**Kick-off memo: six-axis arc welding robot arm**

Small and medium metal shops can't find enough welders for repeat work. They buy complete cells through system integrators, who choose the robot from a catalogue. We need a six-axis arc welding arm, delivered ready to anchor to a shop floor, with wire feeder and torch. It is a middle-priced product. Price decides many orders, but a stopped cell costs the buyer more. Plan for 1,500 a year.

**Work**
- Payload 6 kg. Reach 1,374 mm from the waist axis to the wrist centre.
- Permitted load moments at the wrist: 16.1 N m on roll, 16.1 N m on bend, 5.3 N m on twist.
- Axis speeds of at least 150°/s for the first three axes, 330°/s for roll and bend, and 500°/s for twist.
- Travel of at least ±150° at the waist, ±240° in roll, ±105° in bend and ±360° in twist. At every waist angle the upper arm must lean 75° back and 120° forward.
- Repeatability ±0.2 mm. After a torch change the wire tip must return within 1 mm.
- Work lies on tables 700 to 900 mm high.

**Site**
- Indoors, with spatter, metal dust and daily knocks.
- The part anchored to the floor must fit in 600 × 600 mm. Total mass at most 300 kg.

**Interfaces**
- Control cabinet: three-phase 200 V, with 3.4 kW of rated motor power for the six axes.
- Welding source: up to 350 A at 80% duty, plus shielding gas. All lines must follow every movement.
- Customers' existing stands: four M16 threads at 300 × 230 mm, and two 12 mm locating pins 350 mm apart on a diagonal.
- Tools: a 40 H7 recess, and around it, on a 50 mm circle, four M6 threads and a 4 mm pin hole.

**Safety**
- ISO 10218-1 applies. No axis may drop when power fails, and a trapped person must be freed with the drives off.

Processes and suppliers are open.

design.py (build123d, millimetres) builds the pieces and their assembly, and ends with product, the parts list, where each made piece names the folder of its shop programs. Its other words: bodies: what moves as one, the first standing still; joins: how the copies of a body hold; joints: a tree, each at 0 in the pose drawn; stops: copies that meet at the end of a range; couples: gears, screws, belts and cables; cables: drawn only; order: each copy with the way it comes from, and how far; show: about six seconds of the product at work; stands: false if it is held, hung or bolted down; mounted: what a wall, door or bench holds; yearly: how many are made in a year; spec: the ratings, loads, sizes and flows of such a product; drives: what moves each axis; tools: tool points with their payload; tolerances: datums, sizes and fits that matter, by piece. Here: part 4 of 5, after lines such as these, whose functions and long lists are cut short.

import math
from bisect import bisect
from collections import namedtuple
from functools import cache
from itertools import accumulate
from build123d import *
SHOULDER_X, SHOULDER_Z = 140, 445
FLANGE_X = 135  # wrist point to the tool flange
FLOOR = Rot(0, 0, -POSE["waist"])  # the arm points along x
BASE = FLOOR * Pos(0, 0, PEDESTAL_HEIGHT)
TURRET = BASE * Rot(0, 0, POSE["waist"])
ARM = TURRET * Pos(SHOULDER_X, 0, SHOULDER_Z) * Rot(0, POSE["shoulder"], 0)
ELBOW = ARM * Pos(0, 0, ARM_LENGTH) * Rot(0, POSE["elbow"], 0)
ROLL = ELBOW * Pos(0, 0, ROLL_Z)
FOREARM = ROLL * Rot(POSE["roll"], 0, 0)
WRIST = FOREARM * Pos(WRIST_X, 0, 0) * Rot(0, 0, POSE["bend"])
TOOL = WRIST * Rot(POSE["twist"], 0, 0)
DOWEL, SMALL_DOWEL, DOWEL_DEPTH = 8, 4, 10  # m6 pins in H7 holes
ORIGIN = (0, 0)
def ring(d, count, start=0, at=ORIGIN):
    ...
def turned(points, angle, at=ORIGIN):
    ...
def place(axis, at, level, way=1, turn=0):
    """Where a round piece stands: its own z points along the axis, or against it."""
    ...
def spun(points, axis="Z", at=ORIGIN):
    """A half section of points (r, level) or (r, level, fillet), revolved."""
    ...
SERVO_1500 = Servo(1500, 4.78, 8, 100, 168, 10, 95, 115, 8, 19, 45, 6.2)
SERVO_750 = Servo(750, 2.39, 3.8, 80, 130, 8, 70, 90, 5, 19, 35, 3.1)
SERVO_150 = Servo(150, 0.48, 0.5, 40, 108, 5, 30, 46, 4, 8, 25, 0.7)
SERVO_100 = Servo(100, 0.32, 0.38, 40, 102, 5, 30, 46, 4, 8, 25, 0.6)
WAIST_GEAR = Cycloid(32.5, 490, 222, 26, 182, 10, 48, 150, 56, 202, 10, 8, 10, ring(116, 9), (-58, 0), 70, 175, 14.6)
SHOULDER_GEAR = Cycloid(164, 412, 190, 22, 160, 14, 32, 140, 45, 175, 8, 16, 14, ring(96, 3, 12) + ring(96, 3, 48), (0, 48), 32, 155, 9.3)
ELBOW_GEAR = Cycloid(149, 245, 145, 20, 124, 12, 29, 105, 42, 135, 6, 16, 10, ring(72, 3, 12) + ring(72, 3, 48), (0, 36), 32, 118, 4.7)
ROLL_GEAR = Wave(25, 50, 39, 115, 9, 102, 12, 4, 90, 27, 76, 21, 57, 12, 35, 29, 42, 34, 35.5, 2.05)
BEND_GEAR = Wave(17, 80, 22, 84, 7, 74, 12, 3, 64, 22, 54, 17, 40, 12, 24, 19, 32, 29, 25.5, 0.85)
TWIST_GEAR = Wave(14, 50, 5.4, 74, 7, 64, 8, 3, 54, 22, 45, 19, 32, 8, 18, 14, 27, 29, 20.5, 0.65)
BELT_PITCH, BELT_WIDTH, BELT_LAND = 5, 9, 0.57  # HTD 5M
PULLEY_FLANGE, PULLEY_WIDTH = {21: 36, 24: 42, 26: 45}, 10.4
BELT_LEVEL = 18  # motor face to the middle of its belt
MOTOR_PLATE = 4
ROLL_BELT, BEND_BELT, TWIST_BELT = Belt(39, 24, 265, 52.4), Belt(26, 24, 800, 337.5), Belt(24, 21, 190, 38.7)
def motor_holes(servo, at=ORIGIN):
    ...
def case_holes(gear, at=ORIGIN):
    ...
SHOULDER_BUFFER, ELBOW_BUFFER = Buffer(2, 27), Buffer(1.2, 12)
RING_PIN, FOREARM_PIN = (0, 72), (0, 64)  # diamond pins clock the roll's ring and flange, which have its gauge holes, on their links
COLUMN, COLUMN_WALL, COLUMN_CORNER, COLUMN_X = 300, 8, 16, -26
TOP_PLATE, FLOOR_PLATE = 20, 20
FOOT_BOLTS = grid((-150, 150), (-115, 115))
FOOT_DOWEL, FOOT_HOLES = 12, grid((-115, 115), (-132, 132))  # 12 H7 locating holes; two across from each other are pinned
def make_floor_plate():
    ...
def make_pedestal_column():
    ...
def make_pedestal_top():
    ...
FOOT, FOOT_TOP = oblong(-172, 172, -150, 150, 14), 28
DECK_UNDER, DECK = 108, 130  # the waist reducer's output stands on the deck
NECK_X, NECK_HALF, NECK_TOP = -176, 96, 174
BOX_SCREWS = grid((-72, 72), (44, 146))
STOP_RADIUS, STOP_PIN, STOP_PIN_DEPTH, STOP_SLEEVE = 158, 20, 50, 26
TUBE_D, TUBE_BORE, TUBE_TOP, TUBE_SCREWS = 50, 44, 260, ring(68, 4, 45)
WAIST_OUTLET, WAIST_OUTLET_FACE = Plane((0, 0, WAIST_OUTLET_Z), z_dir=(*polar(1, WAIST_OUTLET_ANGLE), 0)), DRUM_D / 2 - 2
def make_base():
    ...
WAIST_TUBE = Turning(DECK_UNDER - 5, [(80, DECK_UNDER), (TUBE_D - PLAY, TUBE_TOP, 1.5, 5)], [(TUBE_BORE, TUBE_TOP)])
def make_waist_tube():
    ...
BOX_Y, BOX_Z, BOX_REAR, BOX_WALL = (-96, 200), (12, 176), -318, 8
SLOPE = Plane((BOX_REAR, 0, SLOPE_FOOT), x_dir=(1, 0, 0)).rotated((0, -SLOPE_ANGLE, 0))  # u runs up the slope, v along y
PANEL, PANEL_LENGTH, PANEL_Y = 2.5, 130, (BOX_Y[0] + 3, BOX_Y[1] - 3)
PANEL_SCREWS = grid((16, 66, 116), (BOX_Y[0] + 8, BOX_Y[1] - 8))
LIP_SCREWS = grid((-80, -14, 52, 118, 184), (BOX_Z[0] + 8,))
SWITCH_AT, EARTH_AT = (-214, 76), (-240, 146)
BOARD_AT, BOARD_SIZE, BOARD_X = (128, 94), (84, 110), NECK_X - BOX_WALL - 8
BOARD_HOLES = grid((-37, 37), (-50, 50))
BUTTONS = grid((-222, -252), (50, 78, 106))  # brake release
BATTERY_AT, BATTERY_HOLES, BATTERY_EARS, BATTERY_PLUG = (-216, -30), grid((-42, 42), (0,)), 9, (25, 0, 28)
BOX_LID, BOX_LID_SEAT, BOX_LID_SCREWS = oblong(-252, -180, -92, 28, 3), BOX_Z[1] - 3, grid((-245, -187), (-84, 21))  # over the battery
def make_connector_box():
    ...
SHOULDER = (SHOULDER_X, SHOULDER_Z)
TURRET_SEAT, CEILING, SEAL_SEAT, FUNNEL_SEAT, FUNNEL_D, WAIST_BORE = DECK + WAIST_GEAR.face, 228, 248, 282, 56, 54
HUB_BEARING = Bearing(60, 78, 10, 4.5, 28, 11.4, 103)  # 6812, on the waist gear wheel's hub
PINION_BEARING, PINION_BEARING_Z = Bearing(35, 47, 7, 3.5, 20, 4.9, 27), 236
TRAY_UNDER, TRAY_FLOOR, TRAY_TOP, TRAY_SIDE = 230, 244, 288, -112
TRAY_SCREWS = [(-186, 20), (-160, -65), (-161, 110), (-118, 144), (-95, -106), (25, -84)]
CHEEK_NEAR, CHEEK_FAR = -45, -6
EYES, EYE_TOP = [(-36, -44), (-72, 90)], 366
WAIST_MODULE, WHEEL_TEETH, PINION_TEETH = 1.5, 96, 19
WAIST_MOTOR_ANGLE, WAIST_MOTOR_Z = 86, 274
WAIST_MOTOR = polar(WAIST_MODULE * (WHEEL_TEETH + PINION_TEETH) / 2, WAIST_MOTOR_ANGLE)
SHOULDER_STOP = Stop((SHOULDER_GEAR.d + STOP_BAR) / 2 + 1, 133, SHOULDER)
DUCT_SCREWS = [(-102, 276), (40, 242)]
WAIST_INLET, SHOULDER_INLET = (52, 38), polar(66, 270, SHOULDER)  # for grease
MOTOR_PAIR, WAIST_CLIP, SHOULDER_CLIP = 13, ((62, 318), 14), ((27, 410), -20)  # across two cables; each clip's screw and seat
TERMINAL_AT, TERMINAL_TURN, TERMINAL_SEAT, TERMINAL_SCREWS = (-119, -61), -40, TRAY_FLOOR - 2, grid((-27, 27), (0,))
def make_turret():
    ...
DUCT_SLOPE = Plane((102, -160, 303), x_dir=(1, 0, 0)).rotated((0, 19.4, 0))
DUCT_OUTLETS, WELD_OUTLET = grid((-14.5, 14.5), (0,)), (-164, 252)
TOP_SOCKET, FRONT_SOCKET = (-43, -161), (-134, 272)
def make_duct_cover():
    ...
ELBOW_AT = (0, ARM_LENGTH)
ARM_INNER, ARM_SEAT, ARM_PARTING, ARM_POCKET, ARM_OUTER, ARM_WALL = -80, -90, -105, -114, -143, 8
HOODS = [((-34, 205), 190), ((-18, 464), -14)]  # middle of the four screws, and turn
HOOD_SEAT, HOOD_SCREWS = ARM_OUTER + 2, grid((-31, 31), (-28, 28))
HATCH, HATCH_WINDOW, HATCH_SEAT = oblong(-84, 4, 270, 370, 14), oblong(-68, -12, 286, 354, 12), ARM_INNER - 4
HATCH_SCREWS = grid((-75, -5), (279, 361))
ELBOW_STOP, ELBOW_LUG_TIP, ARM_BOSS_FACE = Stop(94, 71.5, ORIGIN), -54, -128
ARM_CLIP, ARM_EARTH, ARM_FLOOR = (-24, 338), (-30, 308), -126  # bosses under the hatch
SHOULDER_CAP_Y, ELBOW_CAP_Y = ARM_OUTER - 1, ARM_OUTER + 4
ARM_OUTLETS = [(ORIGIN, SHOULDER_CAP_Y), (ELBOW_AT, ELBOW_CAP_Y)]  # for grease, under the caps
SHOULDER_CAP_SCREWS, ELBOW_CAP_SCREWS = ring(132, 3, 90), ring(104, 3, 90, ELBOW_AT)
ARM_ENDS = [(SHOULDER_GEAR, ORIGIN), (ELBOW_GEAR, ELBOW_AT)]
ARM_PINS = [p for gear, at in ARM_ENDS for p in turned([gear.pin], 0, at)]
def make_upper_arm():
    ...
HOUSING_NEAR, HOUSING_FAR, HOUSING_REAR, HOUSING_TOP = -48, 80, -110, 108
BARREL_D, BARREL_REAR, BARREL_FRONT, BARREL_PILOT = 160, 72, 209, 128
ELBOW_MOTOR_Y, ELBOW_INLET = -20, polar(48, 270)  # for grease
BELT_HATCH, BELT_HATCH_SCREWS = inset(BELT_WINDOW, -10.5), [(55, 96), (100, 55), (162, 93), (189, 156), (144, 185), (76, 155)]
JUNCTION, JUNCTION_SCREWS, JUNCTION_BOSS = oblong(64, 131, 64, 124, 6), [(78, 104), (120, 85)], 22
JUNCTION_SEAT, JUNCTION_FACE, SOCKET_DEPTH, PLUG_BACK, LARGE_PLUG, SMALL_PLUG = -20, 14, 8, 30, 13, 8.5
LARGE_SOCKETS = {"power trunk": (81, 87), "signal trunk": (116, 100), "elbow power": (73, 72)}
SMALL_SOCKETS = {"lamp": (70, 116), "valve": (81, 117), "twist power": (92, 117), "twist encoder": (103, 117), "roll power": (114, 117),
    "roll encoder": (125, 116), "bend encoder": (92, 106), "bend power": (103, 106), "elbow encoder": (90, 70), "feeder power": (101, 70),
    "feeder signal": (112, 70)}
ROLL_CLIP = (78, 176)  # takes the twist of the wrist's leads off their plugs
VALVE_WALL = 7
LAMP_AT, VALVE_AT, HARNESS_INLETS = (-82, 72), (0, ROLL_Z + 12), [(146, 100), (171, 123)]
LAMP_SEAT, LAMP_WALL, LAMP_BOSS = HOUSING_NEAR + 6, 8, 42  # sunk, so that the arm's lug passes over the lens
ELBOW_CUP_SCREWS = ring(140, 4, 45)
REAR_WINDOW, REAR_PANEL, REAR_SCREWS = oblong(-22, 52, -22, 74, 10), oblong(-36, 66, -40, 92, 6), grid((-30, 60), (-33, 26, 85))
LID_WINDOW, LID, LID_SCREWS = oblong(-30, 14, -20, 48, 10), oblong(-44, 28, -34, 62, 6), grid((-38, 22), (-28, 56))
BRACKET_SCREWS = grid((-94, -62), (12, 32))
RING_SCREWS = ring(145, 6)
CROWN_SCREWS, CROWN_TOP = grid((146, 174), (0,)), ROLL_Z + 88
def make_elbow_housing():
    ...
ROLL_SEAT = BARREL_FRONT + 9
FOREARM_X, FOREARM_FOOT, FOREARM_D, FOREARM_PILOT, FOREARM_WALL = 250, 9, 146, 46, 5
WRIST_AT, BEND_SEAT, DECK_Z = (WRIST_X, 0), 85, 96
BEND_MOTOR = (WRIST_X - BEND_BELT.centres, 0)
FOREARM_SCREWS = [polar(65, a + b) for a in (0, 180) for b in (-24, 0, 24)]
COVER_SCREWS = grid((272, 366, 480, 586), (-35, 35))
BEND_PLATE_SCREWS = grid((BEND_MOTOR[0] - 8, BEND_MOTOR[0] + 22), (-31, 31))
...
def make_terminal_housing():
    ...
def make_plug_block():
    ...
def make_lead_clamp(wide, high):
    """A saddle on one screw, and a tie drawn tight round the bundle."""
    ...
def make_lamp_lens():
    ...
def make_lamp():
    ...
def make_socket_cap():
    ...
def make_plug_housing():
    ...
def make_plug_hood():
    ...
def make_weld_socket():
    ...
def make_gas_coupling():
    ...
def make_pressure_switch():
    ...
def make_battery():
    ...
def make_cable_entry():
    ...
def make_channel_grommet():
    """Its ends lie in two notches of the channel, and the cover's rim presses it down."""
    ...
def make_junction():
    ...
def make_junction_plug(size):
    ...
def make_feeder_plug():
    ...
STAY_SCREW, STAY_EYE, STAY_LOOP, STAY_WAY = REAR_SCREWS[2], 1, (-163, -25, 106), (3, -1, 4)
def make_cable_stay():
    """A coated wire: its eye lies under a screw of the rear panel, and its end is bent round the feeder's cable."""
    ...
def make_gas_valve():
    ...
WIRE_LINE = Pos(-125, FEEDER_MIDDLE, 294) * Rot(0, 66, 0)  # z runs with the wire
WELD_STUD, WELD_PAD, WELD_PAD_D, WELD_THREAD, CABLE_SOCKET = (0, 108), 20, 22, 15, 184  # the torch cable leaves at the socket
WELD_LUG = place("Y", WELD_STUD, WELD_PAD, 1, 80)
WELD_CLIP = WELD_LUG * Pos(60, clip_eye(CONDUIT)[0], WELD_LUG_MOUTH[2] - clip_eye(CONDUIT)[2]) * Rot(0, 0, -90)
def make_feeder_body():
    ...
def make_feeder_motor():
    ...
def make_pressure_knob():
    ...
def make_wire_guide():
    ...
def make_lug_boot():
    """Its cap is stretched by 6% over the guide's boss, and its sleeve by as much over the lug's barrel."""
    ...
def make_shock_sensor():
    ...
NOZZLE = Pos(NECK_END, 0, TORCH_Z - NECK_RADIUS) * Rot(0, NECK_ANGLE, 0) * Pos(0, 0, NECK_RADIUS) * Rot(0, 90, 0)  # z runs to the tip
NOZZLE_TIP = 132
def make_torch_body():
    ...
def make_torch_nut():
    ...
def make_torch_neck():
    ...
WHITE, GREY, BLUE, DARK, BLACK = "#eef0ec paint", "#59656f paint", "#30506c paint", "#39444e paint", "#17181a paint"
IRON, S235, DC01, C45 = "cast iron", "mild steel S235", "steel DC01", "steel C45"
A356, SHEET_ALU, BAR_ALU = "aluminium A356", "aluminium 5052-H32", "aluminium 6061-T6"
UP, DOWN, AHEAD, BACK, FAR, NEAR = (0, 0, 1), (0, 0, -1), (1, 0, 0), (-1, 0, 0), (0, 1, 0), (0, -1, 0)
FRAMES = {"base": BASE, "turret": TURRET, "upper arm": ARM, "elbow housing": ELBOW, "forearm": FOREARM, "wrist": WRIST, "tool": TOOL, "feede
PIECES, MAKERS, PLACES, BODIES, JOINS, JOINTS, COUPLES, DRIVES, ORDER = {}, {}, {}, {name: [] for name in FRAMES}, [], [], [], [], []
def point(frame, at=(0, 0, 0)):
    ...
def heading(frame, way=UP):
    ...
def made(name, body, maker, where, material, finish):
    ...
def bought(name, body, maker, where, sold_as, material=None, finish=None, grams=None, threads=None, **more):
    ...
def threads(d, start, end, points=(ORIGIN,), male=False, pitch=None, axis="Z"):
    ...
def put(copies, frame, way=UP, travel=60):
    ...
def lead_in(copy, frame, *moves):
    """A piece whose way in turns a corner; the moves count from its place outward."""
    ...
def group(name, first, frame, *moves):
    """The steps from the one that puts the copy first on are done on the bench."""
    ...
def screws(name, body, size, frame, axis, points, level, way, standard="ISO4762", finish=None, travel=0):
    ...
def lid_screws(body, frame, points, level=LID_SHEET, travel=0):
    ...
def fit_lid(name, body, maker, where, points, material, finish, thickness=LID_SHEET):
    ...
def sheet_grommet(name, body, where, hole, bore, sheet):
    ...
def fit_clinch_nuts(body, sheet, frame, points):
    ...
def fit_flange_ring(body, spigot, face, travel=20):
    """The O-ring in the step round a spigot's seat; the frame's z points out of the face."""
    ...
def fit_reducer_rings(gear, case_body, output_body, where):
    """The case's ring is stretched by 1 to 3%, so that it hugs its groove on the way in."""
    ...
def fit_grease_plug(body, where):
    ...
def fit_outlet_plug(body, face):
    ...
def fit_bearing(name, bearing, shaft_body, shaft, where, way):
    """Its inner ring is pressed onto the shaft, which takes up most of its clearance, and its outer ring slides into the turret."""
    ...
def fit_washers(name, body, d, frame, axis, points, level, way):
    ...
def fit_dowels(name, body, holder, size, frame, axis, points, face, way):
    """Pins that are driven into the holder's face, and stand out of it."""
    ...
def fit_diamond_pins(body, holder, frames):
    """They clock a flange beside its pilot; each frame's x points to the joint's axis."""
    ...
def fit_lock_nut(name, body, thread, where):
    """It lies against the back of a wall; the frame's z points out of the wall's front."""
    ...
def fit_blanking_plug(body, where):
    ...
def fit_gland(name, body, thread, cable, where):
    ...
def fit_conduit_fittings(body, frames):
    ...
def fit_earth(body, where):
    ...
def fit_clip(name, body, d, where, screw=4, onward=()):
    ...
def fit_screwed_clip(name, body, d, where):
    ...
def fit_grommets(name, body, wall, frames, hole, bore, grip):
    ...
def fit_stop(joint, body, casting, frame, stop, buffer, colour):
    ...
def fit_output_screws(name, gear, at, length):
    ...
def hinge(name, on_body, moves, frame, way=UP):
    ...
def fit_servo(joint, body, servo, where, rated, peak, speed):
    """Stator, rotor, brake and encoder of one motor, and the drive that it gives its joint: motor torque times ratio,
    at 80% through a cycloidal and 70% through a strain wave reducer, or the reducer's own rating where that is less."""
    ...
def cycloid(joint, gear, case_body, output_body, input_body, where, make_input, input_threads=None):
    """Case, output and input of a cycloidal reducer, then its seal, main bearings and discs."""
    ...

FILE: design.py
def fit_wave(joint, gear, body, output_body, where, make_pulley, sense, flanged=False):
    """A strain wave unit with its pulley, screwed into its seat."""
    name, grams = f"{joint.capitalize()} reducer", gear.kg * 1000
    sold_as = f"strain wave reducer, flat hollow unit {gear.size} with crossed roller bearing, {gear.ratio} to 1, {gear.torque} N m, bore {gear.bore}"
    parts = [bought(f"{name} housing", body, lambda: make_wave_housing(gear), where, sold_as, "alloy steel", "grey steel", 0.62 * grams),
             bought(f"{name} output", output_body, lambda: make_wave_output(gear), where, sold_as, "bearing steel", "bright steel", 0.28 * grams,
                 threads(gear.screw, gear.face, gear.face - 8, ring(gear.out_circle, gear.out_screws))),
             bought(f"{name} wave generator", f"{joint} input", lambda: make_wave_input(gear), where, sold_as, "alloy steel", "bright steel",
                 0.1 * grams, threads(3, -gear.hub_end, 6 - gear.hub_end, ring(gear.hub_circle, 6)))]
    put(parts, where)
    wheel = put(made(f"{joint.capitalize()} pulley", f"{joint} input", make_pulley, where, BAR_ALU, "aluminium"), where, DOWN)
    if flanged:
        PIECES[f"{joint.capitalize()} pulley"]["set"] = True
        for side in (where * place("Z", ORIGIN, way * PULLEY_WIDTH / 2 - gear.hub_end, way) for way in (-1, 1)):
            flange = bought("Pulley flange", f"{joint} input", make_pulley_flange, side, "dished flange for a timing pulley, 45 x 35 x 0.5", "steel",
                "zinc steel", 2.5)
            JOINS.append([wheel, put(flange, side, UP, 20), "stake"])
        group(f"{joint} pulley", wheel, where, (0, 0, -60))
    screws("Pulley screw, thread lock", f"{joint} input", (3, 8), where, "Z", ring(gear.hub_circle, 6), -gear.hub_end - 3, -1)
    group(name.lower(), parts[0], where, (0, 0, 90))
    screws(f"{name} screw", body, (gear.screw, 4 * gear.screw), where, "Z", case_holes(gear), gear.flange, 1)
    hinge(f"{joint} input", body, f"{joint} input", where)
    COUPLES.append({"follows": f"{joint} input", "drive": joint, "ratio": -sense * gear.ratio, "between": [parts[2], parts[1]], "unit": True})


def fit_belt_motor(joint, body, servo, frame, at, turn, make_plate, rating):
    """A motor on its plate; gives the stator and its frame. The plate is plated, not painted, and lies on a bare face, so the
    motor's earth core bonds the link too."""
    where = frame * Pos(*at) * Rot(0, 0, turn)
    stator = fit_servo(joint, body, servo, where, *rating)[0]
    put(made(f"{joint.capitalize()} motor plate", body, make_plate, frame, S235, "zinc steel"), frame)
    screws("Wrist motor screw", body, (4, 10), where, "Z", motor_holes(servo), -servo.flange, -1)
    return stator, where


def fit_motor_pulley(joint, belt, where):
    teeth, name, grub = belt.motor_teeth, joint.capitalize(), where * place("X", (0, PULLEY_SCREW_Z), 9.5)
    wheel = put(bought(f"Motor pulley {teeth}", f"{joint} rotor", lambda: make_motor_pulley(teeth), where,
        f"timing pulley HTD 5M, {teeth} teeth, 9 mm belt, bore 8", "aluminium 6061", "aluminium", teeth ** 2 / 15,
        threads(4, 10, 4, [(0, PULLEY_SCREW_Z)], axis="X")), where)
    lead_in(bought("Pulley set screw, thread lock", f"{joint} rotor", lambda: unit([rod(4, -6, 0)], [hexagon(2, -2, 0)]), grub, "ISO4026 M4x6"),
        where, (22, 0, 0), (0, 0, 40))
    COUPLES.append({"follows": f"{joint} rotor", "drive": f"{joint} input", "between": [wheel, f"{name} pulley-1"], "belt": f"{name} belt-1"})


def fit_belt(joint, body, belt, where, shift):
    """The free loop drops over a pulley's flange, so far along from its place, and is drawn into the teeth."""
    sold_as = f"timing belt HTD 5M, {BELT_WIDTH} wide, endless, {belt.length} long"
    band = bought(f"{joint.capitalize()} belt", body, lambda: make_belt(belt), where * Pos(0, 0, BELT_LEVEL), sold_as, "rubber", "black rubber",
        belt.length / 30, flexible=True)
    lead_in(band, where, (shift, 0, 0), (0, 0, 20))


# Pedestal: MAG fillet welds; its top is faced, tapped and reamed afterwards, and stays bare under the foot
floor_plate = put(made("Floor plate", "base", make_floor_plate, FLOOR, S235, BLUE), BASE)
column = put(made("Pedestal column", "base", make_pedestal_column, FLOOR * Pos(COLUMN_X, 0, FLOOR_PLATE), S235, BLUE), BASE)
pedestal_top = put(made("Pedestal top", "base", make_pedestal_top, BASE, S235, BLUE), BASE)
JOINS += [[column, floor_plate, "weld"], [pedestal_top, column, "weld"]]
# A round dowel places the foot and a diamond pin clocks it; the pin's flanks are relieved toward the dowel
dowel_frame, pin_frame = (BASE * place("Z", (x, y), -TOP_PLATE, 1, math.degrees(math.atan2(y, x))) for x, y in FOOT_HOLES[::3])
foot_dowels = [bought("Foot dowel", "base", lambda: make_dowel(FOOT_DOWEL, 2 * TOP_PLATE), dowel_frame, "ISO2338 12x40"),
    bought("Foot diamond pin", "base", lambda: make_diamond_pin(FOOT_DOWEL, 2 * TOP_PLATE, 0.05), pin_frame,
        "hardened diamond locating pin 12 m6 x 40, no shoulder", "bearing steel", "bright steel", 28)]
JOINS += [[pin, pedestal_top, "press"] for pin in put(foot_dowels, BASE)]

# Waist
hinge("waist", "base", "turret", TURRET * Pos(0, 0, TURRET_SEAT))
turret = put(made("Turret", "turret", make_turret, TURRET, IRON, GREY), TURRET)
funnel = put(made("Waist cable funnel", "turret", make_waist_funnel, TURRET, "acetal (POM)", "black plastic"), TURRET, DOWN, 120)
JOINS.append([funnel, turret, "press"])
tube_seal = put(bought("Waist shaft seal", "turret", make_shaft_seal_seal, TURRET * place("Z", ORIGIN, SEAL_SEAT, -1),
    "rotary shaft seal 50 x 72 x 8, type AS, nbr", "rubber", "black rubber", 37), TURRET, DOWN)
JOINS.append([tube_seal, turret, "press"])
waist_seat = TURRET * place("Z", ORIGIN, TURRET_SEAT, -1, 22.5)
waist_reducer = cycloid("waist", WAIST_GEAR, "turret", "base", "waist input", waist_seat, make_centre_gear,
    threads(5, TURRET_SEAT - WHEEL_SEAT, TURRET_SEAT - WHEEL_SEAT + 11, WHEEL_SCREWS))
waist_reducer.append(bought("Waist reducer input bearing", "base", lambda: sleeve(HUB_BEARING.d, HUB_BEARING.bore, 0, HUB_BEARING.width),
    waist_seat * Pos(0, 0, WAIST_GEAR.face - 16), PIECES["Waist reducer case"]["bought"], "bearing steel", "bright steel", 103))
wheel_frame = TURRET * Rot(0, 0, WAIST_MOTOR_ANGLE)
PLACES["Waist reducer output"] = [BASE * place("Z", ORIGIN, TURRET_SEAT, -1)]
PLACES["Waist reducer input gear"] = [wheel_frame * place("Z", ORIGIN, TURRET_SEAT, -1)]
put(waist_reducer, TURRET)
fit_reducer_rings(WAIST_GEAR, "turret", "base", waist_seat)
waist_wheel = put(made("Waist gear wheel", "waist input", make_waist_wheel, wheel_frame, "alloy steel 42CrMo4", "bright steel"), TURRET)
screws("Waist hub screw", "waist input", (5, 20), wheel_frame, "Z", WHEEL_SCREWS, WHEEL_TOP, 1)
fit_bearing("Waist hub bearing", HUB_BEARING, "waist input", waist_wheel, TURRET * Pos(0, 0, CEILING), UP)
group("waist reducer", waist_reducer[0], TURRET, (0, 0, -80))
screws("Waist case screw", "turret", (10, 45), waist_seat, "Z", case_holes(WAIST_GEAR), WAIST_GEAR.flange, 1)
base, stop_frame = put(made("Base", "base", make_base, BASE, IRON, GREY), BASE), BASE * Pos(-STOP_RADIUS, 0, NECK_TOP)
fit_diamond_pins("base", base, [BASE * place("Z", WAIST_GEAR.pin, DECK - DOWEL_DEPTH)])
stop_pin = put(bought("Waist stop pin", "base", lambda: make_dowel(STOP_PIN, 100), stop_frame * Pos(0, 0, -STOP_PIN_DEPTH), "ISO2338 20x100"), BASE)
stop_sleeve = put(bought("Waist stop sleeve", "base", lambda: sleeve(STOP_SLEEVE, STOP_PIN - 0.4, 0, 48), stop_frame,
    "urethane buffer sleeve 26 x 19.6 x 48, 92 Shore A", "rubber", "grey rubber", 13), BASE)
JOINS += [[stop_pin, base, "press"], [stop_sleeve, stop_pin, "press"]]
fit_outlet_plug("base", BASE * place(WAIST_OUTLET, ORIGIN, WAIST_OUTLET_FACE))
group("base", base, BASE, (0, 0, -120))
screws("Reducer output screw", "base", (10, 40), BASE, "Z", WAIST_GEAR.out_points, DECK_UNDER, -1)
fit_flange_ring("base", TUBE_D, BASE * place("Z", ORIGIN, DECK_UNDER, -1), 120)
waist_tube = put(made("Waist cable tube", "base", make_waist_tube, BASE, C45, "blackened steel"), BASE, DOWN, 280)
screws("Cable tube screw", "base", (5, 14), BASE, "Z", TUBE_SCREWS, DECK_UNDER - 5, -1)
fit_grommets("Waist tube grommet", "base", waist_tube, [BASE * place("Z", ORIGIN, WAIST_TUBE.start, -1)], TUBE_BORE, HARNESS_BORE, 16)
group("waist", turret, BASE, (0, 0, 60))
for x, y in FOOT_BOLTS:
    way_in = [heading(BASE, (0, 0, 60)), heading(BASE, (x, 2 * y, 0))]
    ORDER += [{"put": [bought("Foot washer", "base", lambda: make_washer(16), BASE * Pos(x, y, FOOT_TOP), "ISO7089 M16")], "path": way_in},
              {"put": [bought("Foot bolt", "base", lambda: make_screw("ISO4762", 16, 50), BASE * Pos(x, y, FOOT_TOP + 3), "ISO4762 M16x50")],
                  "path": way_in}]
waist_motor = TURRET * Pos(*WAIST_MOTOR, WAIST_MOTOR_Z)
pinion_frame = TURRET * Pos(*WAIST_MOTOR) * Rot(0, 0, WAIST_MOTOR_ANGLE)
fit_flange_ring("turret", SERVO_750.spigot, waist_motor)
waist_servo = fit_servo("waist", "turret", SERVO_750, waist_motor * Rot(180, 0, 0), 313, 940, 170)
PLACES["Servo 750 W rotor"] = [pinion_frame * place("Z", ORIGIN, WAIST_MOTOR_Z, -1)]
waist_pinion = put(made("Waist pinion", "waist rotor", make_waist_pinion, pinion_frame, "alloy steel 42CrMo4", "bright steel"), TURRET, DOWN)
fit_bearing("Waist pinion bearing", PINION_BEARING, "waist rotor", waist_pinion, pinion_frame * Pos(0, 0, PINION_BEARING_Z), DOWN)
group("waist pinion", waist_pinion, TURRET, (0, 0, -60))
screws("Pinion screw, thread lock", "waist rotor", (6, 45), pinion_frame, "Z", [ORIGIN], WAIST_PINION.start, -1)
group("waist motor", waist_servo[0], TURRET, (0, 0, 360))
screws("Motor screw M5", "turret", (5, 16), waist_motor, "Z", motor_holes(SERVO_750), SERVO_750.flange, 1)
hinge("waist input", "turret", "waist input", TURRET * Pos(0, 0, WHEEL_SEAT))
COUPLES += [{"follows": "waist input", "drive": "waist", "ratio": WAIST_GEAR.ratio, "between": [waist_reducer[2], waist_reducer[1]], "unit": True},
            {"follows": "waist rotor", "drive": "waist input", "ratio": WHEEL_TEETH / PINION_TEETH, "between": [waist_pinion, waist_wheel]}]
fit_grease_plug("turret", TURRET * Pos(*WAIST_INLET, TRAY_TOP - 2))
waist_clip, shoulder_clip = TURRET * place("Y", *WAIST_CLIP, 1, 90), TURRET * place("Y", *SHOULDER_CLIP, 1, 180)
for frame in (waist_clip, shoulder_clip):
    fit_screwed_clip("Motor cable clamp", "turret", MOTOR_PAIR, frame)

# Connector box
CONNECTOR = "heavy-duty connector 16B: bulkhead housing with two locking levers, hood and keyed"
CONNECTOR_UNITS = {"Controller": f"{CONNECTOR} modules, 3 poles 690 V 40 A, 8 poles 400 V 16 A, twice 12 poles 250 V 10 A, and earth",
                   "Signal": f"{CONNECTOR} insert, 72 poles 250 V 10 A, and earth"}
put(made("Connector box", "base", make_connector_box, BASE, A356, GREY), BASE, BACK)
screws("Housing screw M6", "base", (6, 20), BASE, "X", BOX_SCREWS, NECK_X - BOX_WALL, -1)
put(bought("Cable entry grommet", "base", make_cable_entry, BASE, "push-in cable entry plate, slit, grips nine cables", "rubber NBR", "black rubber",
    70), BASE, BACK, 160)
JOINS.append(["Cable entry grommet-1", "Connector box-1", "press"])
board_frame, panel_frame = BASE * place("X", BOARD_AT, BOARD_X, -1), BASE * SLOPE.location
put(made("Brake release board", "base", make_brake_board, board_frame, "FR4", "green plastic"), board_frame, UP, 160)
screws("Board screw", "base", (3, 8), board_frame, "Z", BOARD_HOLES, BOARD_THICK, 1)
put([bought("Brake release button", "base", lambda: stepped(-20, (10, -12), (12, 0), (17, 3), (10, 6)), BASE * place("Y", p, BOX_Y[1] - 3),
    "panel push button M12, momentary, 24 V 2 A", "steel", "black plastic", 8, threads(12, 0, -12, male=True, pitch=1)) for p in BUTTONS], BASE,
    FAR, 30)
panel = put(made("Connector panel", "base", make_connector_panel, panel_frame, DC01, "grey steel"), panel_frame)
fit_clinch_nuts("base", panel, panel_frame, PANEL_NUTS)
fit_clinch_nuts("base", panel, panel_frame * LIP.location, SPARE_SCREWS)
fit_lid("Spare socket plate", "base", make_spare_plate, panel_frame * LIP.offset(PANEL).location, SPARE_SCREWS, DC01, "grey steel")
fit_blanking_plug("base", panel_frame * Pos(*SPARE_HOLE, PANEL))
fit_lock_nut("Lock nut M16", "base", 16, panel_frame * Pos(*SPARE_HOLE))
sense_frame = panel_frame * Pos(*SENSE_HOLE, PANEL)
put(sheet_grommet("Hose grommet", "base", sense_frame, 8, 5, PANEL), sense_frame, UP, 20)
plug_frames, weld_frame, gas_frame = [panel_frame * Pos(*at, PANEL) for at in PLUGS], panel_frame * Pos(*WELD_SOCKET,
    PANEL), panel_frame * Pos(*GAS_INLET, PANEL)
for frame, (name, sold_as) in zip(plug_frames, CONNECTOR_UNITS.items()):
    put(bought(f"{name} socket", "base", make_plug_housing, frame, sold_as, "aluminium", "zinc steel", 260), frame)
    screws("Socket screw", "base", (4, 10), frame, "Z", PLUG_SCREWS, 4, 1, finish="zinc steel")
put(bought("Welding current socket", "base", make_weld_socket, weld_frame, "welding panel socket 400 A, flanged", "PA6-GF30", "#d5d8cf plastic", 140),
    weld_frame)
screws("Socket screw", "base", (4, 10), weld_frame, "Z", WELD_SCREWS, 4, 1)
put(bought("Gas coupling", "base", make_gas_coupling, gas_frame, "bulkhead quick coupling for gas, M12x1, with push-in outlets for 6 and 4 mm hose",
    "brass", "chrome", 60, threads(12, 0, -12, male=True, pitch=1)), gas_frame)
put(bought("Panel nut", "base", lambda: unit([hexagon(18, 0, 6)], [rod(12, 0, 6)]), gas_frame * Pos(0, 0, -PANEL - 6), "ISO4035 M12x1"), gas_frame,
    DOWN)
group("connector panel", panel, panel_frame, (0, 0, 40))
lid_screws("base", panel_frame, PANEL_SCREWS, PANEL)
screws("Lid screw", "base", (4, 10), BASE, "X", LIP_SCREWS, BOX_REAR - PANEL, -1, "ISO7380")
box_lid_frame, battery_frame = BASE * Pos(0, 0, BOX_LID_SEAT), BASE * place("Z", BATTERY_AT, BOX_LID_SEAT, -1, 90)
box_lid = put(made("Battery lid", "base", make_box_lid, box_lid_frame, DC01, GREY), BASE)
put(bought("Encoder battery", "base", make_battery, battery_frame, "encoder backup battery pack 3.6 V 5.2 Ah, primary cells, fused, with keyed plug",
    "ABS", "black plastic", 70, threads(4, 0, BATTERY_EARS, BATTERY_HOLES)), BASE, DOWN)
lid_screws("base", box_lid_frame, turned(BATTERY_HOLES, 90, BATTERY_AT))
group("battery lid", box_lid, BASE, (0, 0, 40))
lid_screws("base", box_lid_frame, BOX_LID_SCREWS, travel=20)
put(bought("Gas pressure switch", "base", make_pressure_switch, BASE * Pos(*SWITCH_AT, BOX_Z[1] - 1.5),
    "gas pressure switch 24 V with setting knob, M12x1", "aluminium", "grey steel", 150, threads(12, 0, -10, male=True, pitch=1)), BASE, UP, 15)
earth_frame = BASE * place("Y", EARTH_AT, BOX_Y[1] - 3, 1, 90)
fit_earth("base", earth_frame)


def fit_cycloid_joint(joint, gear, servo, body, output_body, frame, seat, motor_face, motor_turn, motor_screw, rating):
    """A reducer on the near side of a casting, and its motor in line on the far side."""
    where, motor, shaft_end = frame * place("Y", ORIGIN, seat, -1), frame * place("Y", ORIGIN, motor_face, -1,
        motor_turn), seat - motor_face + servo.reach
    parts = put(cycloid(joint, gear, body, output_body, f"{joint} rotor", where, lambda: make_cycloid_input(gear, shaft_end)), where)
    PLACES[f"{joint.capitalize()} reducer input gear"] = [where * Rot(0, 0, motor_turn)]
    fit_reducer_rings(gear, body, output_body, where)
    group(f"{joint} reducer", parts[0], where, (0, 0, 60))
    screws(f"{joint.capitalize()} case screw", body, (gear.screw, 35), where, "Z", case_holes(gear), gear.flange, 1)
    fit_flange_ring(body, servo.spigot, frame * place("Y", ORIGIN, motor_face), 130)
    fit_servo(joint, body, servo, motor, *rating)
    screws(f"Motor screw M{servo.screw}", body, (servo.screw, motor_screw), motor, "Z", motor_holes(servo), -servo.flange, -1)
    screws("Input gear screw, thread lock", f"{joint} rotor", (6, 30), where, "Z", [ORIGIN], shaft_end + 18, 1)
    COUPLES.append({"follows": f"{joint} rotor", "drive": joint, "ratio": gear.ratio * (-1 if body == "turret" else 1),
        "between": [parts[2], parts[1]], "unit": True})
    return motor


# Shoulder and upper arm. The output screws are tightened on hard washers, M14 to 45 kN and M10 to 30: 105 and 137 MPa on the
# A356-T6, which yields at 165. The joints slip at 1,940 and 970 N m, over the drives' peaks, and a diamond pin clocks each
hinge("shoulder", "turret", "upper arm", ARM * Pos(0, CHEEK_NEAR, 0), FAR)
shoulder_motor = fit_cycloid_joint("shoulder", SHOULDER_GEAR, SERVO_1500, "turret", "upper arm", TURRET * Pos(SHOULDER_X, 0, SHOULDER_Z), CHEEK_NEAR,
    CHEEK_FAR, 180, 20, (412, 1029, 190))
PLACES["Shoulder reducer output"] = [ARM * place("Y", ORIGIN, CHEEK_NEAR, -1)]
fit_grease_plug("turret", TURRET * place("Y", SHOULDER_INLET, CHEEK_FAR))
put(bought("Shoulder cable grommet", "turret", make_channel_grommet, TURRET, "slit grommet block for two cables, 8 and 5 mm",
    "rubber NBR", "black rubber", 7), TURRET, FAR, 30)
cup_frame = TURRET * place("Y", SHOULDER, CHEEK_FAR)
put(made("Shoulder motor cover", "turret", make_shoulder_motor_cover, cup_frame, DC01, GREY), cup_frame, UP, 200)
lid_screws("turret", cup_frame, SHOULDER_CUP.cuts[0].points, CUP_SHEET)
fit_stop("shoulder", "turret", turret, TURRET, SHOULDER_STOP, SHOULDER_BUFFER, "#cfd8d8")
terminal_frame, tray_frame = TURRET * place("Z", TERMINAL_AT, TERMINAL_SEAT, 1, TERMINAL_TURN), TURRET * Pos(0, 0, TRAY_TOP)
TERMINAL_UNIT = "insulated terminal block 400 A, screw clamps for two cables of 35 mm2 and one of 70 mm2"
put([bought("Welding terminal housing", "turret", make_terminal_housing, terminal_frame, TERMINAL_UNIT, "PA6-GF30 V0", "grey plastic", 25),
     bought("Welding terminal", "turret", make_terminal_body, terminal_frame, TERMINAL_UNIT, "brass", "tin", 170)], TURRET)
lid_screws("turret", terminal_frame, TERMINAL_SCREWS, 4)
tray_lid, guard_frame = put(made("Turret lid", "turret", make_tray_lid, tray_frame, S235, GREY), tray_frame), tray_frame * Pos(0, 0, CAP_SHEET)
fit_clinch_nuts("turret", tray_lid, tray_frame, GUARD_SCREWS)
for hole in LOOP_HOLES:  # each grommet is folded, and springs open in its hole
    ORDER.append({"put": [sheet_grommet("Cable grommet", "turret", guard_frame * Pos(*hole), 30, 24, CAP_SHEET)], "in_place": "opened"})
group("turret lid", tray_lid, TURRET, (0, 0, 100))
lid_screws("turret", tray_frame, TRAY_SCREWS, CAP_SHEET)
guard = put(made("Cable loop guard", "turret", make_loop_guard, guard_frame, S235, "zinc steel"), guard_frame)
for at, turn in zip(GUARD_CLIPS.points, (180, 0)):
    fit_screwed_clip("Harness clamp", "turret", BUNDLE, guard_frame * place("X", at, GUARD_X[1] + GUARD_SHEET, 1, turn))
group("loop guard", guard, TURRET, (0, 0, 150))
lid_screws("turret", guard_frame, GUARD_SCREWS, GUARD_SHEET)
duct = put(made("Cable duct cover", "turret", make_duct_cover, TURRET, A356, GREY), TURRET, NEAR)

screws("Duct screw", "turret", (6, 50), TURRET, "Y", DUCT_SCREWS, TRAY_SIDE - 38, -1)
outlets = [TURRET * place(DUCT_SLOPE, p, -1.5) for p in DUCT_OUTLETS] + [TURRET * place("X", WELD_OUTLET, 126)]
fit_gland("Welding cable gland", "turret", 25, CONDUIT, outlets[2])
for frame in (TURRET * place("Z", TOP_SOCKET, 294.5), TURRET * place("X", FRONT_SOCKET, 126)):
    put(bought("Blanking cap", "turret", make_socket_cap, frame, "blanking cap M20x1.5", "aluminium", "dark grey paint", 40,
        threads(20, 0, -8, male=True, pitch=1.5)), frame, UP, 15)
put([bought("Lifting eye", "turret", make_eye_bolt, TURRET * Pos(*p, EYE_TOP), "forged lifting eye M10 x 17", "steel", "zinc steel", 110,
    threads(10, 0, -17, male=True)) for p in EYES], TURRET, UP, 25)
upper_arm = put(made("Upper arm", "upper arm", make_upper_arm, ARM, A356, WHITE), ARM)
fit_diamond_pins("upper arm", upper_arm, [ARM * place("Y", p, ARM_SEAT - DOWEL_DEPTH, 1, -90) for p in ARM_PINS])
bushes = [made("Centring bush", "upper arm", make_centring_bush, ARM * place("Y", at, ARM_SEAT), C45, "bright steel") for _, at in ARM_ENDS]
JOINS += [[bush, upper_arm, "press"] for bush in put(bushes, ARM, FAR)]
for at, y in ARM_OUTLETS:
    fit_outlet_plug("upper arm", ARM * place("Y", at, y, -1))
arm_earth, arm_clip = ARM * place("Y", ARM_EARTH, ARM_FLOOR, 1, -90), ARM * place("Y", ARM_CLIP, ARM_FLOOR, 1, 180)
fit_earth("upper arm", arm_earth)
fit_clip("Arm harness clamp", "upper arm", BUNDLE, arm_clip, 6)
screws("Arm clamp screw", "upper arm", (6, 12), arm_clip, "Z", [ORIGIN], 3, 1, "ISO7380")
group("upper arm", upper_arm, ARM, (0, -140, 0))
fit_output_screws("Shoulder output screw", SHOULDER_GEAR, ORIGIN, 45)
fit_conduit_fittings("turret", outlets[:2])

# Elbow
hinge("elbow", "upper arm", "elbow housing", ELBOW * Pos(0, HOUSING_NEAR, 0), FAR)
housing = put(made("Elbow housing", "elbow housing", make_elbow_housing, ELBOW, A356, WHITE), ELBOW)
elbow_motor = fit_cycloid_joint("elbow", ELBOW_GEAR, SERVO_750, "elbow housing", "upper arm", ELBOW, HOUSING_NEAR, ELBOW_MOTOR_Y, 180, 16,
    (245, 612, 190))
PLACES["Elbow reducer output"] = [ARM * place("Y", ELBOW_AT, HOUSING_NEAR, -1)]
fit_stop("elbow", "elbow housing", housing, ELBOW, ELBOW_STOP, ELBOW_BUFFER, "black")
inlets, lamp_frame = [ELBOW * place("Y", p, HOUSING_NEAR - 1, -1) for p in HARNESS_INLETS], ELBOW * place("Y", LAMP_AT, LAMP_SEAT, -1)
fit_conduit_fittings("elbow housing", inlets)
put([bought("Servo lamp", "elbow housing", make_lamp, lamp_frame, "LED pilot lamp 22 mm, 24 V 0.5 W", "PA6", "black plastic", 15,
    threads(22, 0, -28, male=True, pitch=1.5)),
     bought("Servo lamp lens", "elbow housing", make_lamp_lens, lamp_frame, "LED pilot lamp 22 mm, 24 V 0.5 W", "PC", "#e6e014 plastic", 2)],
         lamp_frame)
fit_lock_nut("Lamp nut", "elbow housing", 22, lamp_frame * Pos(0, 0, -LAMP_WALL))
valve_frame = ELBOW * place("X", VALVE_AT, BARREL_REAR, -1)
put(bought("Gas valve", "elbow housing", make_gas_valve, valve_frame, "gas solenoid valve 24 V 4 W, leads through its M16x1.5 bulkhead stem", "brass",
    "brass", 300, threads(16, 0, -14, male=True, pitch=1.5)), valve_frame, UP, 30)
fit_lock_nut("Lock nut M16", "elbow housing", 16, valve_frame * Pos(0, 0, -VALVE_WALL))
fit_grease_plug("elbow housing", ELBOW * place("Y", ELBOW_INLET, ELBOW_MOTOR_Y))
fit_diamond_pins("elbow housing", housing, [ROLL * place("X", RING_PIN, BARREL_FRONT - DOWEL_DEPTH, 1, -90)])
group("elbow", housing, ELBOW, (0, 60, 0))
fit_output_screws("Reducer output screw", ELBOW_GEAR, ELBOW_AT, 40)
fit_lid("Shoulder cap", "upper arm", make_shoulder_cap, ARM * place("Y", ORIGIN, SHOULDER_CAP_Y, -1), SHOULDER_CAP_SCREWS, SHEET_ALU, WHITE,
    CAP_SHEET)
fit_lid("Elbow cap", "upper arm", make_elbow_cap, ARM * place("Y", ORIGIN, ELBOW_CAP_Y, -1), ELBOW_CAP_SCREWS, SHEET_ALU, WHITE)
put(made("Arm hatch", "upper arm", make_arm_hatch, ARM * place("Y", ORIGIN, HATCH_SEAT + LID_SHEET, -1), SHEET_ALU, WHITE), ARM, FAR, 20)
screws("Lid screw", "upper arm", (4, 10), ARM, "Y", HATCH_SCREWS, HATCH_SEAT + LID_SHEET, 1, "ISO7380")
hood_frames = [ARM * place("Y", at, HOOD_SEAT, -1, turn) for at, turn in HOODS]
clip_frames = [frame * Pos(*post, HOOD_HEIGHT - 1) * Rot(0, 0, turn) for frame, post, turn in zip(hood_frames, HOOD_POSTS, (0, 180))]
for frame, clip, free_post in zip(hood_frames, clip_frames, HOOD_POSTS[::-1]):
    put(made("Conduit hood", "upper arm", make_conduit_hood, frame, "PC-ABS V0", "#eef0ec plastic"), frame)
    fit_clip("Conduit clip", "upper arm", CONDUIT, clip)
    lid_screws("upper arm", frame, [p for p in HOOD_SCREWS if p not in HOOD_POSTS], HOOD_WALL)
    screws("Hood screw", "upper arm", (4, 35), frame, "Z", [free_post], HOOD_HEIGHT - 1, 1, "ISO7380", "zinc steel")
    screws("Hood screw", "upper arm", (4, 35), clip, "Z", [ORIGIN], 3, 1, "ISO7380")

# Roll: reducer, motor and belt are set on the bench and go into the barrel as one. The belt is hung on the motor's pulley
# first, slides onto the reducer's, which has no flange, as the motor goes in, and is tensioned by the plate
hinge("roll", "elbow housing", "forearm", ROLL * Pos(ROLL_SEAT, 0, 0), AHEAD)
ring_frame, roll_plate, roll_frame = ROLL * place("X", ORIGIN, 0), ROLL * place("X", ORIGIN, ROLL_MOTOR_X), FOREARM * place("X", ORIGIN, 0)
roll_ring = put(made("Roll ring", "elbow housing", make_roll_ring, ring_frame, BAR_ALU, WHITE), ring_frame)
fit_wave("roll", ROLL_GEAR, "elbow housing", "forearm", ring_frame * Pos(0, 0, ROLL_SEAT), make_roll_pulley, 1)
PLACES["Roll reducer output"] = [roll_frame * Pos(0, 0, ROLL_SEAT)]
put([bought("Motor standoff", "elbow housing", make_standoff, ring_frame * place("Z", p, ROLL_RING.start, -1),
    f"hexagon standoff M6 x {STANDOFF_LENGTH}, male and female, with thread lock", "steel", "zinc steel", 26,
    threads(6, 0, -8, male=True) + threads(6, STANDOFF_LENGTH, STANDOFF_LENGTH - 12)) for p in STANDOFFS], ring_frame, DOWN)
stator, roll_motor = fit_belt_motor("roll", "elbow housing", SERVO_150, roll_plate, ROLL_MOTOR, 0, make_roll_motor_plate, (27, 80, 370))
fit_motor_pulley("roll", ROLL_BELT, roll_motor)
fit_belt("roll", "elbow housing", ROLL_BELT, roll_plate * Rot(0, 0, -90), ROLL_BELT.centres)
group("roll motor", stator, roll_plate, (0, 0, -50))
screws("Roll plate screw", "elbow housing", (6, 12), roll_plate, "Z", STANDOFFS, 0, -1)
group("roll drive", roll_ring, ELBOW, (180, 0, 0))
screws("Roll ring screw", "elbow housing", (6, 25), ring_frame, "Z", RING_SCREWS, 222, 1)
roll_flange = put(made("Roll flange", "forearm", make_roll_flange, roll_frame, BAR_ALU, WHITE), roll_frame)
screws("Roll output screw", "forearm", (4, 12), roll_frame, "Z", ROLL_OUTPUT_SCREWS, ROLL_FACE + 6, 1)
fit_diamond_pins("forearm", roll_flange, [FOREARM * place("X", FOREARM_PIN, FOREARM_X - DOWEL_DEPTH, 1, -90)])
JOINS.append([put(made("Roll cable tube", "forearm", make_roll_tube, roll_frame, "acetal (POM)", "black plastic"), roll_frame, UP, 110), roll_flange,
    "press"])

# Forearm and bend. The belt is laid between the flanges of the reducer's pulley; the motor's pulley is then set in its other
# end and slides onto the shaft with it, with the plate slack
put(made("Forearm", "forearm", make_forearm, FOREARM, A356, WHITE), FOREARM, AHEAD)
screws("Housing screw M6", "forearm", (6, 20), FOREARM, "X", FOREARM_SCREWS, FOREARM_X + FOREARM_FOOT, 1)
hinge("bend", "forearm", "wrist", WRIST * Pos(0, 0, BEND_SEAT))
deck_frame, guide_frame = FOREARM * Pos(0, 0, DECK_Z), FOREARM * place("X", ORIGIN, GUIDE_X - GUIDE_THICK / 2)
fit_wave("bend", BEND_GEAR, "forearm", "wrist", FOREARM * place("Z", WRIST_AT, BEND_SEAT, -1), make_bend_pulley, -1, True)
stator, bend_motor = fit_belt_motor("bend", "forearm", SERVO_150, deck_frame, BEND_MOTOR, 0, make_bend_motor_plate, (22, 43, 375))
group("bend motor", stator, FOREARM, (0, 0, 120))
fit_belt("bend", "forearm", BEND_BELT, deck_frame * Pos(*WRIST_AT) * Rot(0, 0, 180), -10)
fit_motor_pulley("bend", BEND_BELT, bend_motor)
screws("Wrist motor screw", "forearm", (4, 10), deck_frame, "Z", BEND_PLATE_SCREWS, MOTOR_PLATE, 1)
trough_frame = FOREARM * Pos(0, 0, TROUGH_FLOOR)
put(made("Bend belt guard", "forearm", make_belt_guard, FOREARM, "PC-ABS V0", "black plastic"), FOREARM)
put(bought("Wrist plug block", "forearm", make_plug_block, trough_frame,
    "connector block with keyed plugs for two motors and two encoders, 250 V 7 A", "PBT-GF30", "#e8e2d0 plastic", 25), FOREARM)
screws("Cover screw", "forearm", (4, 30), trough_frame, "Z", PLUG_BLOCK_SCREWS, PLUG_BLOCK_HEIGHT, 1, finish="zinc steel")
put([bought(f"Lead clamp {size[0]}", "forearm", lambda size=size: make_lead_clamp(*size), trough_frame * Pos(*at),
    f"screw-down cable clamp: saddle and tie, for a bundle of {size[0]} mm", "PA6", "#e8e2d0 plastic", 1.5) for size, at in LEAD_CLAMPS.items()],
    FOREARM)
lid_screws("forearm", trough_frame, LEAD_CLAMPS.values(), 3)
put(made("Cable guide ring", "forearm", make_cable_guide, guide_frame, "acetal (POM)", "#e9e4c6 plastic"), FOREARM, DOWN)
screws("Guide ring screw", "forearm", (4, 16), FOREARM, "Z", GUIDE_SCREWS, GUIDE_SEAT - 8, -1)

# Wrist and twist. The belt hangs on the motor's pulley as the motor goes in; the reducer's pulley, which has no flange, then
# slides into the slack loop from the front, and the belt is tensioned by the plate while the sight hole is open
wrist_body = put(made("Wrist body", "wrist", make_wrist_body, WRIST, A356, WHITE), WRIST)
JOINS.append([put(made("Bend cable tube", "wrist", make_bend_tube, WRIST, "acetal (POM)", "black plastic"), WRIST, UP, 20), wrist_body, "press"])
group("wrist body", wrist_body, WRIST, (0, 0, -70))
screws("Bend output screw", "wrist", (3, 10), WRIST, "Z", BEND_OUTPUT_SCREWS, WRIST_SEAT - 4.5, -1)
hinge("twist", "wrist", "tool", WRIST * Pos(TWIST_SEAT, 0, 0), AHEAD)
twist_plate, flange_frame = WRIST * place("X", ORIGIN, TWIST_MOTOR_X), TOOL * place("X", ORIGIN, 0)
stator, twist_motor = fit_belt_motor("twist", "wrist", SERVO_100, twist_plate, TWIST_MOTOR, 90, make_twist_motor_plate, (5.4, 18, 600))
fit_motor_pulley("twist", TWIST_BELT, twist_motor)
wrist_cover = twist_plate * place("Z", ORIGIN, 0, -1, 180)
put(made("Wrist cover", "wrist", make_wrist_cover, wrist_cover, "PC-ABS V0", "#eef0ec plastic"), wrist_cover, UP, 120)
screws("Wrist cover screw", "wrist", (4, 6), wrist_cover, "Z", WRIST_COVER_SCREWS, WRIST_COVER_WALL, 1, "ISO7380", "zinc steel")
fit_belt("twist", "wrist", TWIST_BELT, twist_plate * Rot(0, 0, 90), TWIST_BELT.centres)
group("twist motor", stator, WRIST, (-24, 0, 0), (0, 0, -110))
fit_wave("twist", TWIST_GEAR, "wrist", "tool", WRIST * place("X", ORIGIN, TWIST_SEAT), make_twist_pulley, 1)
screws("Wrist motor screw", "wrist", (4, 10), twist_plate, "Z", TWIST_PLATE_SCREWS, 0, -1, travel=125)
fit_blanking_plug("wrist", WRIST * place("Y", BELT_SIGHT, SIGHT_FACE))
tool_flange = put(made("Tool flange", "tool", make_tool_flange, flange_frame, C45, "bright steel"), flange_frame)
screws("Twist reducer screw", "tool", (3, 12), flange_frame, "Z", TWIST_OUTPUT_SCREWS, TWIST_FACE + 7, 1)

# Covers of the elbow and the forearm
put(made("Forearm cover", "forearm", make_forearm_cover, FOREARM, "PC-ABS V0", "#eef0ec plastic"), FOREARM)
screws("Cover screw", "forearm", (4, 30), FOREARM, "Z", COVER_SCREWS, COVER_SEAT, 1, finish="zinc steel")
fit_lid("Elbow motor cover", "elbow housing", make_elbow_motor_cover, ELBOW * place("Y", ORIGIN, HOUSING_FAR), ELBOW_CUP_SCREWS, DC01, WHITE,
    CUP_SHEET)
JUNCTION_UNIT = "connector block with keyed plugs, 250 V 15 A"
put(bought("Harness junction", "elbow housing", make_junction, ELBOW, JUNCTION_UNIT, "PBT-GF30", "#e8e2d0 plastic", 90), ELBOW, FAR, 110)
screws("Junction screw", "elbow housing", (4, 10), ELBOW, "Y", JUNCTION_SCREWS, JUNCTION_SEAT + 3, 1, finish="zinc steel", travel=110)
for name, maker, places, grams in (("Trunk plug", lambda: make_junction_plug(LARGE_PLUG), LARGE_SOCKETS, 6),
        ("Lead plug", lambda: make_junction_plug(SMALL_PLUG), SMALL_SOCKETS, 2.5)):
    put([bought(name, "elbow housing", maker, ELBOW * Pos(x, 0, z), JUNCTION_UNIT, "PBT-GF30", "black plastic", grams) for x, z in places.values()],
        ELBOW, FAR, 80)
roll_clip, to_hatch = ELBOW * place("Y", ROLL_CLIP, HOUSING_FAR - 8, -1), ((35, -40, 0), (0, 0, -80))
screws("Roll clamp screw", "elbow housing", (4, 16), ELBOW, "Y", [ROLL_CLIP], HOUSING_FAR, 1, "ISO7380", "zinc steel")
fit_clip("Motor cable clamp", "elbow housing", MOTOR_PAIR, roll_clip, onward=to_hatch)
lead_in(bought("Roll clamp nut", "elbow housing", lambda: unit([hexagon(7, 0, 3.2)], [rod(4, 0, 3.2)]), roll_clip * Pos(0, 0, 3), "ISO4032 M4"),
    roll_clip, (0, 0, 20), *to_hatch)
put(made("Roll belt hatch", "elbow housing", make_belt_hatch, ELBOW * place("Y", ORIGIN, HOUSING_FAR + LID_SHEET, -1), SHEET_ALU, WHITE), ELBOW,
    FAR, 20)
screws("Lid screw", "elbow housing", (4, 10), ELBOW, "Y", BELT_HATCH_SCREWS, HOUSING_FAR + LID_SHEET, 1, "ISO7380")
top_frame, rear_frame = ELBOW * Pos(0, 0, HOUSING_TOP), ELBOW * place("X", ORIGIN, HOUSING_REAR - LID_SHEET)
fit_lid("Elbow lid", "elbow housing", make_elbow_lid, top_frame, LID_SCREWS, SHEET_ALU, WHITE)
elbow_panel, feeder_plug = put(made("Elbow connector panel", "elbow housing", make_elbow_panel, rear_frame, DC01, WHITE),
    rear_frame), ELBOW * place("X", FEEDER_SOCKET, HOUSING_REAR - LID_SHEET, -1)
put(bought("Feeder plug", "elbow housing", make_feeder_plug, feeder_plug,
    "hybrid circular connector, panel socket M20x1.5 with keyed plug, 4 power poles 630 V 14 A and 8 screened signal poles", "zinc",
    "black plastic", 90, threads(20, 0, -12, male=True, pitch=1.5)), feeder_plug)
fit_lock_nut("Lock nut M20", "elbow housing", 20, feeder_plug * Pos(0, 0, -LID_SHEET))
group("elbow panel", elbow_panel, ELBOW, (-40, 0, 0))
put(bought("Feeder cable stay", "elbow housing", make_cable_stay, ELBOW, "bendable wire cable clamp, PVC coated, with an eye for M4", "steel",
    "black plastic", 5), ELBOW, BACK, 30)
for points, under in (([p for p in REAR_SCREWS if p != STAY_SCREW], 0), ([STAY_SCREW], STAY_EYE)):
    screws("Lid screw", "elbow housing", (4, 10), ELBOW, "X", points, HOUSING_REAR - LID_SHEET - under, -1, "ISO7380")
put(made("Accessory plate", "elbow housing", make_crown_plate, ELBOW * Pos(0, 0, CROWN_TOP), S235, "zinc steel"), ELBOW)
screws("Accessory screw", "elbow housing", (6, 12), ELBOW, "Z", CROWN_SCREWS, CROWN_TOP + MOTOR_PLATE, 1, finish="zinc steel")

FEEDER_UNIT = "electrode feed unit, four rolls for 0.9 to 1.2 mm, insulated from its frame, with AC servo motor 200 V 50 W"
wire_frame, pivot_frame = ELBOW * WIRE_LINE, ELBOW * place("Y", PIVOT, 0)

feeder = put([bought("Feeder body", "feeder", make_feeder_body, ELBOW, FEEDER_UNIT, "aluminium", DARK, 2100,
    threads(3, FEEDER_Y[0], FEEDER_Y[0] + 8, turned(PIVOT_SCREWS, 0, PIVOT), axis="Y")
    + threads(6, PIVOT_FACE, PIVOT_FACE + 16, [LOCK_AT], axis="Y") + threads(6, 0, -12, axis=Plane(WIRE_LINE * WELD_CLIP))),
              bought("Feeder motor", "feeder", make_feeder_motor, ELBOW, FEEDER_UNIT, "steel", BLACK, 480),
              bought("Feeder wire guide", "feeder", make_wire_guide, wire_frame, FEEDER_UNIT, "brass", "brass", 350,
                  threads(8, WELD_PAD, WELD_PAD - WELD_THREAD, [WELD_STUD], axis="Y")),
              bought("Feeder pressure knob", "feeder", make_pressure_knob, ELBOW, FEEDER_UNIT, "PA6", "#a8322c plastic", 4),
              bought("Feeder inlet collar", "feeder", lambda: stepped(14, (27, 40), bore=3), wire_frame, FEEDER_UNIT, "PA6", "#e3cf3a plastic", 15),
              bought("Feeder inlet nipple", "feeder", lambda: stepped(0, (22, 14), bore=3), wire_frame, FEEDER_UNIT, "steel", "blackened steel", 30),
              bought("Feeder outlet boot", "feeder", lambda: spun([(6, 195), (12, 195), (9, 270), (6, 270)]), wire_frame, FEEDER_UNIT, "rubber",
                  "black rubber", 25)], ELBOW)
feeder_shaft = put(made("Feeder hollow shaft", "feeder", make_feeder_shaft, pivot_frame, C45, "bright steel"), ELBOW, NEAR)
screws("Feeder shaft screw", "feeder", (3, 10), ELBOW, "Y", turned(PIVOT_SCREWS, 0, PIVOT), FEEDER_Y[0] - 4, -1)
feeder_bracket = put(made("Feeder bracket", "elbow housing", make_feeder_bracket, ELBOW, A356, DARK), ELBOW)
for level in (PIVOT_BACK, PIVOT_BACK + 7):
    frame = pivot_frame * Pos(0, 0, level)
    rings = put([bought("Pivot bearing inner ring", "feeder", lambda: sleeve(23.8, 20, 0, 7), frame, "BEARING 6804"),
                 bought("Pivot bearing outer ring", "elbow housing", lambda: sleeve(32, 23.9, 0, 7), frame, "BEARING 6804")], ELBOW, FAR)
    JOINS.append([rings[0], feeder_shaft, "press"])  # a sleeve through the gland's hole backs the inner rings
bore_circlip = put(bought("Pivot bore circlip", "elbow housing", make_internal_circlip_ring, pivot_frame * Pos(0, 0, PIVOT_FRONT),
    "bore circlip DIN 472 32 x 1.2, groove 33.7 x 1.3", "spring steel", "blackened spring steel", 2.3), ELBOW, FAR)
group("feeder bracket", feeder_bracket, ELBOW, (0, -60, 0))
circlip = put(bought("Feeder circlip", "feeder", make_external_circlip_ring, pivot_frame * Pos(0, 0, PIVOT_BACK - EXTERNAL_CIRCLIP_T),
    "shaft circlip DIN 471 20 x 1.2, groove 19 x 1.3", "spring steel", "blackened spring steel", 1.3), ELBOW, NEAR)
JOINS += [[bore_circlip, feeder_bracket, "snap"], [circlip, feeder_shaft, "snap"]]
fit_grommets("Feeder shaft liner", "feeder", feeder_shaft, [pivot_frame * place("Z", ORIGIN, PIVOT_SHAFT.start, -1)], 14, 10, 30)
lug_frame, weld_clip = wire_frame * WELD_LUG, wire_frame * WELD_CLIP
put(bought("Welding cable lug", "feeder", make_weld_lug, lug_frame, "bare ring terminal 70 mm2, M8", "copper", "tin", 26), lug_frame, UP, 20)
put(bought("Welding lug washer", "feeder", lambda: sleeve(18, 8.4, 0, 2), lug_frame * Pos(0, 0, WELD_PALM_THICK),
    "conical lock washer DIN 6796, 8.4 x 18 x 2, pressed flat", "spring steel", "zinc steel", 3.1), lug_frame, UP, 20)
screws("Welding lug screw", "feeder", (8, 16), lug_frame, "Z", [ORIGIN], WELD_PALM_THICK + 2, 1, finish="zinc steel")
lug_boot = bought("Welding lug boot", "feeder", make_lug_boot, lug_frame, "insulating boot for an M8 ring terminal on a cable of 18 mm",
    "rubber EPDM", "black rubber", 10, flexible=True)
ORDER.append({"put": [lug_boot], "in_place": "opened"})  # it comes along on the cable, and is stretched over the screw
JOINS.append([lug_boot, feeder[2], "press"])
fit_clip("Welding cable clamp", "feeder", CONDUIT, weld_clip, 6)
screws("Welding clamp screw", "feeder", (6, 12), weld_clip, "Z", [ORIGIN], 3, 1, "ISO7380", "zinc steel")
lock_frame = ELBOW * place("Y", LOCK_AT, BRACKET_BACK, -1)
lock_washer, = fit_washers("Feeder lock washer", "feeder", 6, lock_frame, "Z", [ORIGIN], 0, 1)
lock_screw, = screws("Feeder angle lock screw", "feeder", (6, 25), lock_frame, "Z", [ORIGIN], 1.6, 1, finish="zinc steel")
hinge("feeder swivel", "elbow housing", "feeder", pivot_frame * Pos(0, 0, PIVOT_BACK + 7))
JOINTS[-1].update(range=[0, FEEDER_SWIVEL], holds_by=[lock_washer, feeder_bracket])
group("feeder", feeder[0], ELBOW, (0, 0, 20), (-120, 0, 0))
screws("Housing screw M6", "elbow housing", (6, 20), ELBOW, "Z", BRACKET_SCREWS, BRACKET_FOOT, 1)
gland_frame = ELBOW * place("Y", PIVOT, PIVOT_GLAND, -1)
fit_gland("Feeder cable gland", "elbow housing", 32, 9, gland_frame)

# Shock sensor, holder and torch: dowels in each joint bring the wire's tip back within 0.5 mm
fit_dowels("Tool dowel", "tool", tool_flange, (SMALL_DOWEL, 16), flange_frame, "Z", [TOOL_PIN], FLANGE_X, 1)
put(bought("Shock sensor", "tool", make_shock_sensor, flange_frame, "torch collision sensor 24 V, 40 h7 spigot", "aluminium", "chrome", 450,
    threads(6, HOLDER_X[0], HOLDER_X[0] - 15, SENSOR_SCREWS)), flange_frame)
screws("Tool screw", "tool", (6, 16), flange_frame, "Z", TOOL_SCREWS, FLANGE_X + 8, 1)
holder = put(made("Torch holder", "tool", make_torch_holder, TOOL, A356, "aluminium"), TOOL)
fit_dowels("Tool dowel", "tool", holder, (SMALL_DOWEL, 16), TOOL, "X", SENSOR_PINS, HOLDER_X[0], -1)
fit_dowels("Tool dowel", "tool", holder, (SMALL_DOWEL, 16), TOOL, "Z", TORCH_PINS, HOLDER_Z[1], 1)
screws("Holder side screw", "tool", (6, 12), TOOL, "Y", HOLDER_MOUNT, HOLDER_SIDE, -1)
group("torch holder", holder, TOOL, (60, 0, 0))
screws("Holder screw", "tool", (6, 35), TOOL, "X", SENSOR_SCREWS, HOLDER_X[1] - 2, 1)
TORCH_UNIT = "air-cooled MIG robot torch 350 A, insulated from its mount"
put([bought("Torch body", "tool", make_torch_body, TOOL, TORCH_UNIT, "brass", "black plastic", 520,
    threads(6, HOLDER_Z[1], HOLDER_Z[1] + 16, TORCH_SCREWS)),
     bought("Torch cable nut", "tool", make_torch_nut, TOOL, TORCH_UNIT, "brass", "brass", 13),
     bought("Torch neck", "tool", make_torch_neck, TOOL, TORCH_UNIT, "copper", "black rubber", 300),
     bought("Torch tip holder", "tool", lambda: stepped(36, (20, 52), (8, NOZZLE_TIP - 2), bore=1.4), TOOL * NOZZLE, TORCH_UNIT, "brass",
         "brass", 60),
     bought("Torch gas nozzle", "tool", lambda: spun([(8, 52), (10, 52), (10, NOZZLE_TIP - 25), (8, NOZZLE_TIP), (6.5, NOZZLE_TIP)]), TOOL * NOZZLE,
         TORCH_UNIT, "copper", "chrome", 60)], TOOL)
put(made("Torch clamp plate", "tool", make_clamp_plate, TOOL * Pos(0, 0, HOLDER_Z[0] - MOTOR_PLATE), S235, "blackened steel"), TOOL, DOWN, 30)
screws("Holder screw", "tool", (6, 35), TOOL, "Z", TORCH_SCREWS, HOLDER_Z[0] - MOTOR_PLATE, -1)
for frame, (name, sold_as) in zip(plug_frames, CONNECTOR_UNITS.items()):
    put(bought(f"{name} plug", "base", make_plug_hood, frame, sold_as, "aluminium", "#a9bccb paint", 380), frame)


# ---------------------------------------------------------------- cables
def via(body, *points, frame=None):
    return [(body, Vector(point(frame or FRAMES[body], p))) for p in points]


def laid(d, corners, finish="black rubber"):
    """A cable in straight runs between corners, which it rounds at a little over three diameters."""
    ways = [(b - a).normalized() for (_, a), (_, b) in zip(corners, corners[1:])]
    through = [(*corners[0], ways[0])]
    for (body, corner), a, b in zip(corners[1:], ways, ways[1:]):
        back = 3.3 * d * math.tan(math.radians(a.get_angle(b) / 2))
        through += [(body, corner - a * back, a), (body, corner + b * back, b)] if back > 0.5 else [(body, corner, b)]
    return {"d": d, "finish": finish, "through": [[body, [round(c, 2) for c in at], [round(c, 4) for c in way]] for body, at,
        way in through + [(*corners[-1], ways[-1])]]}
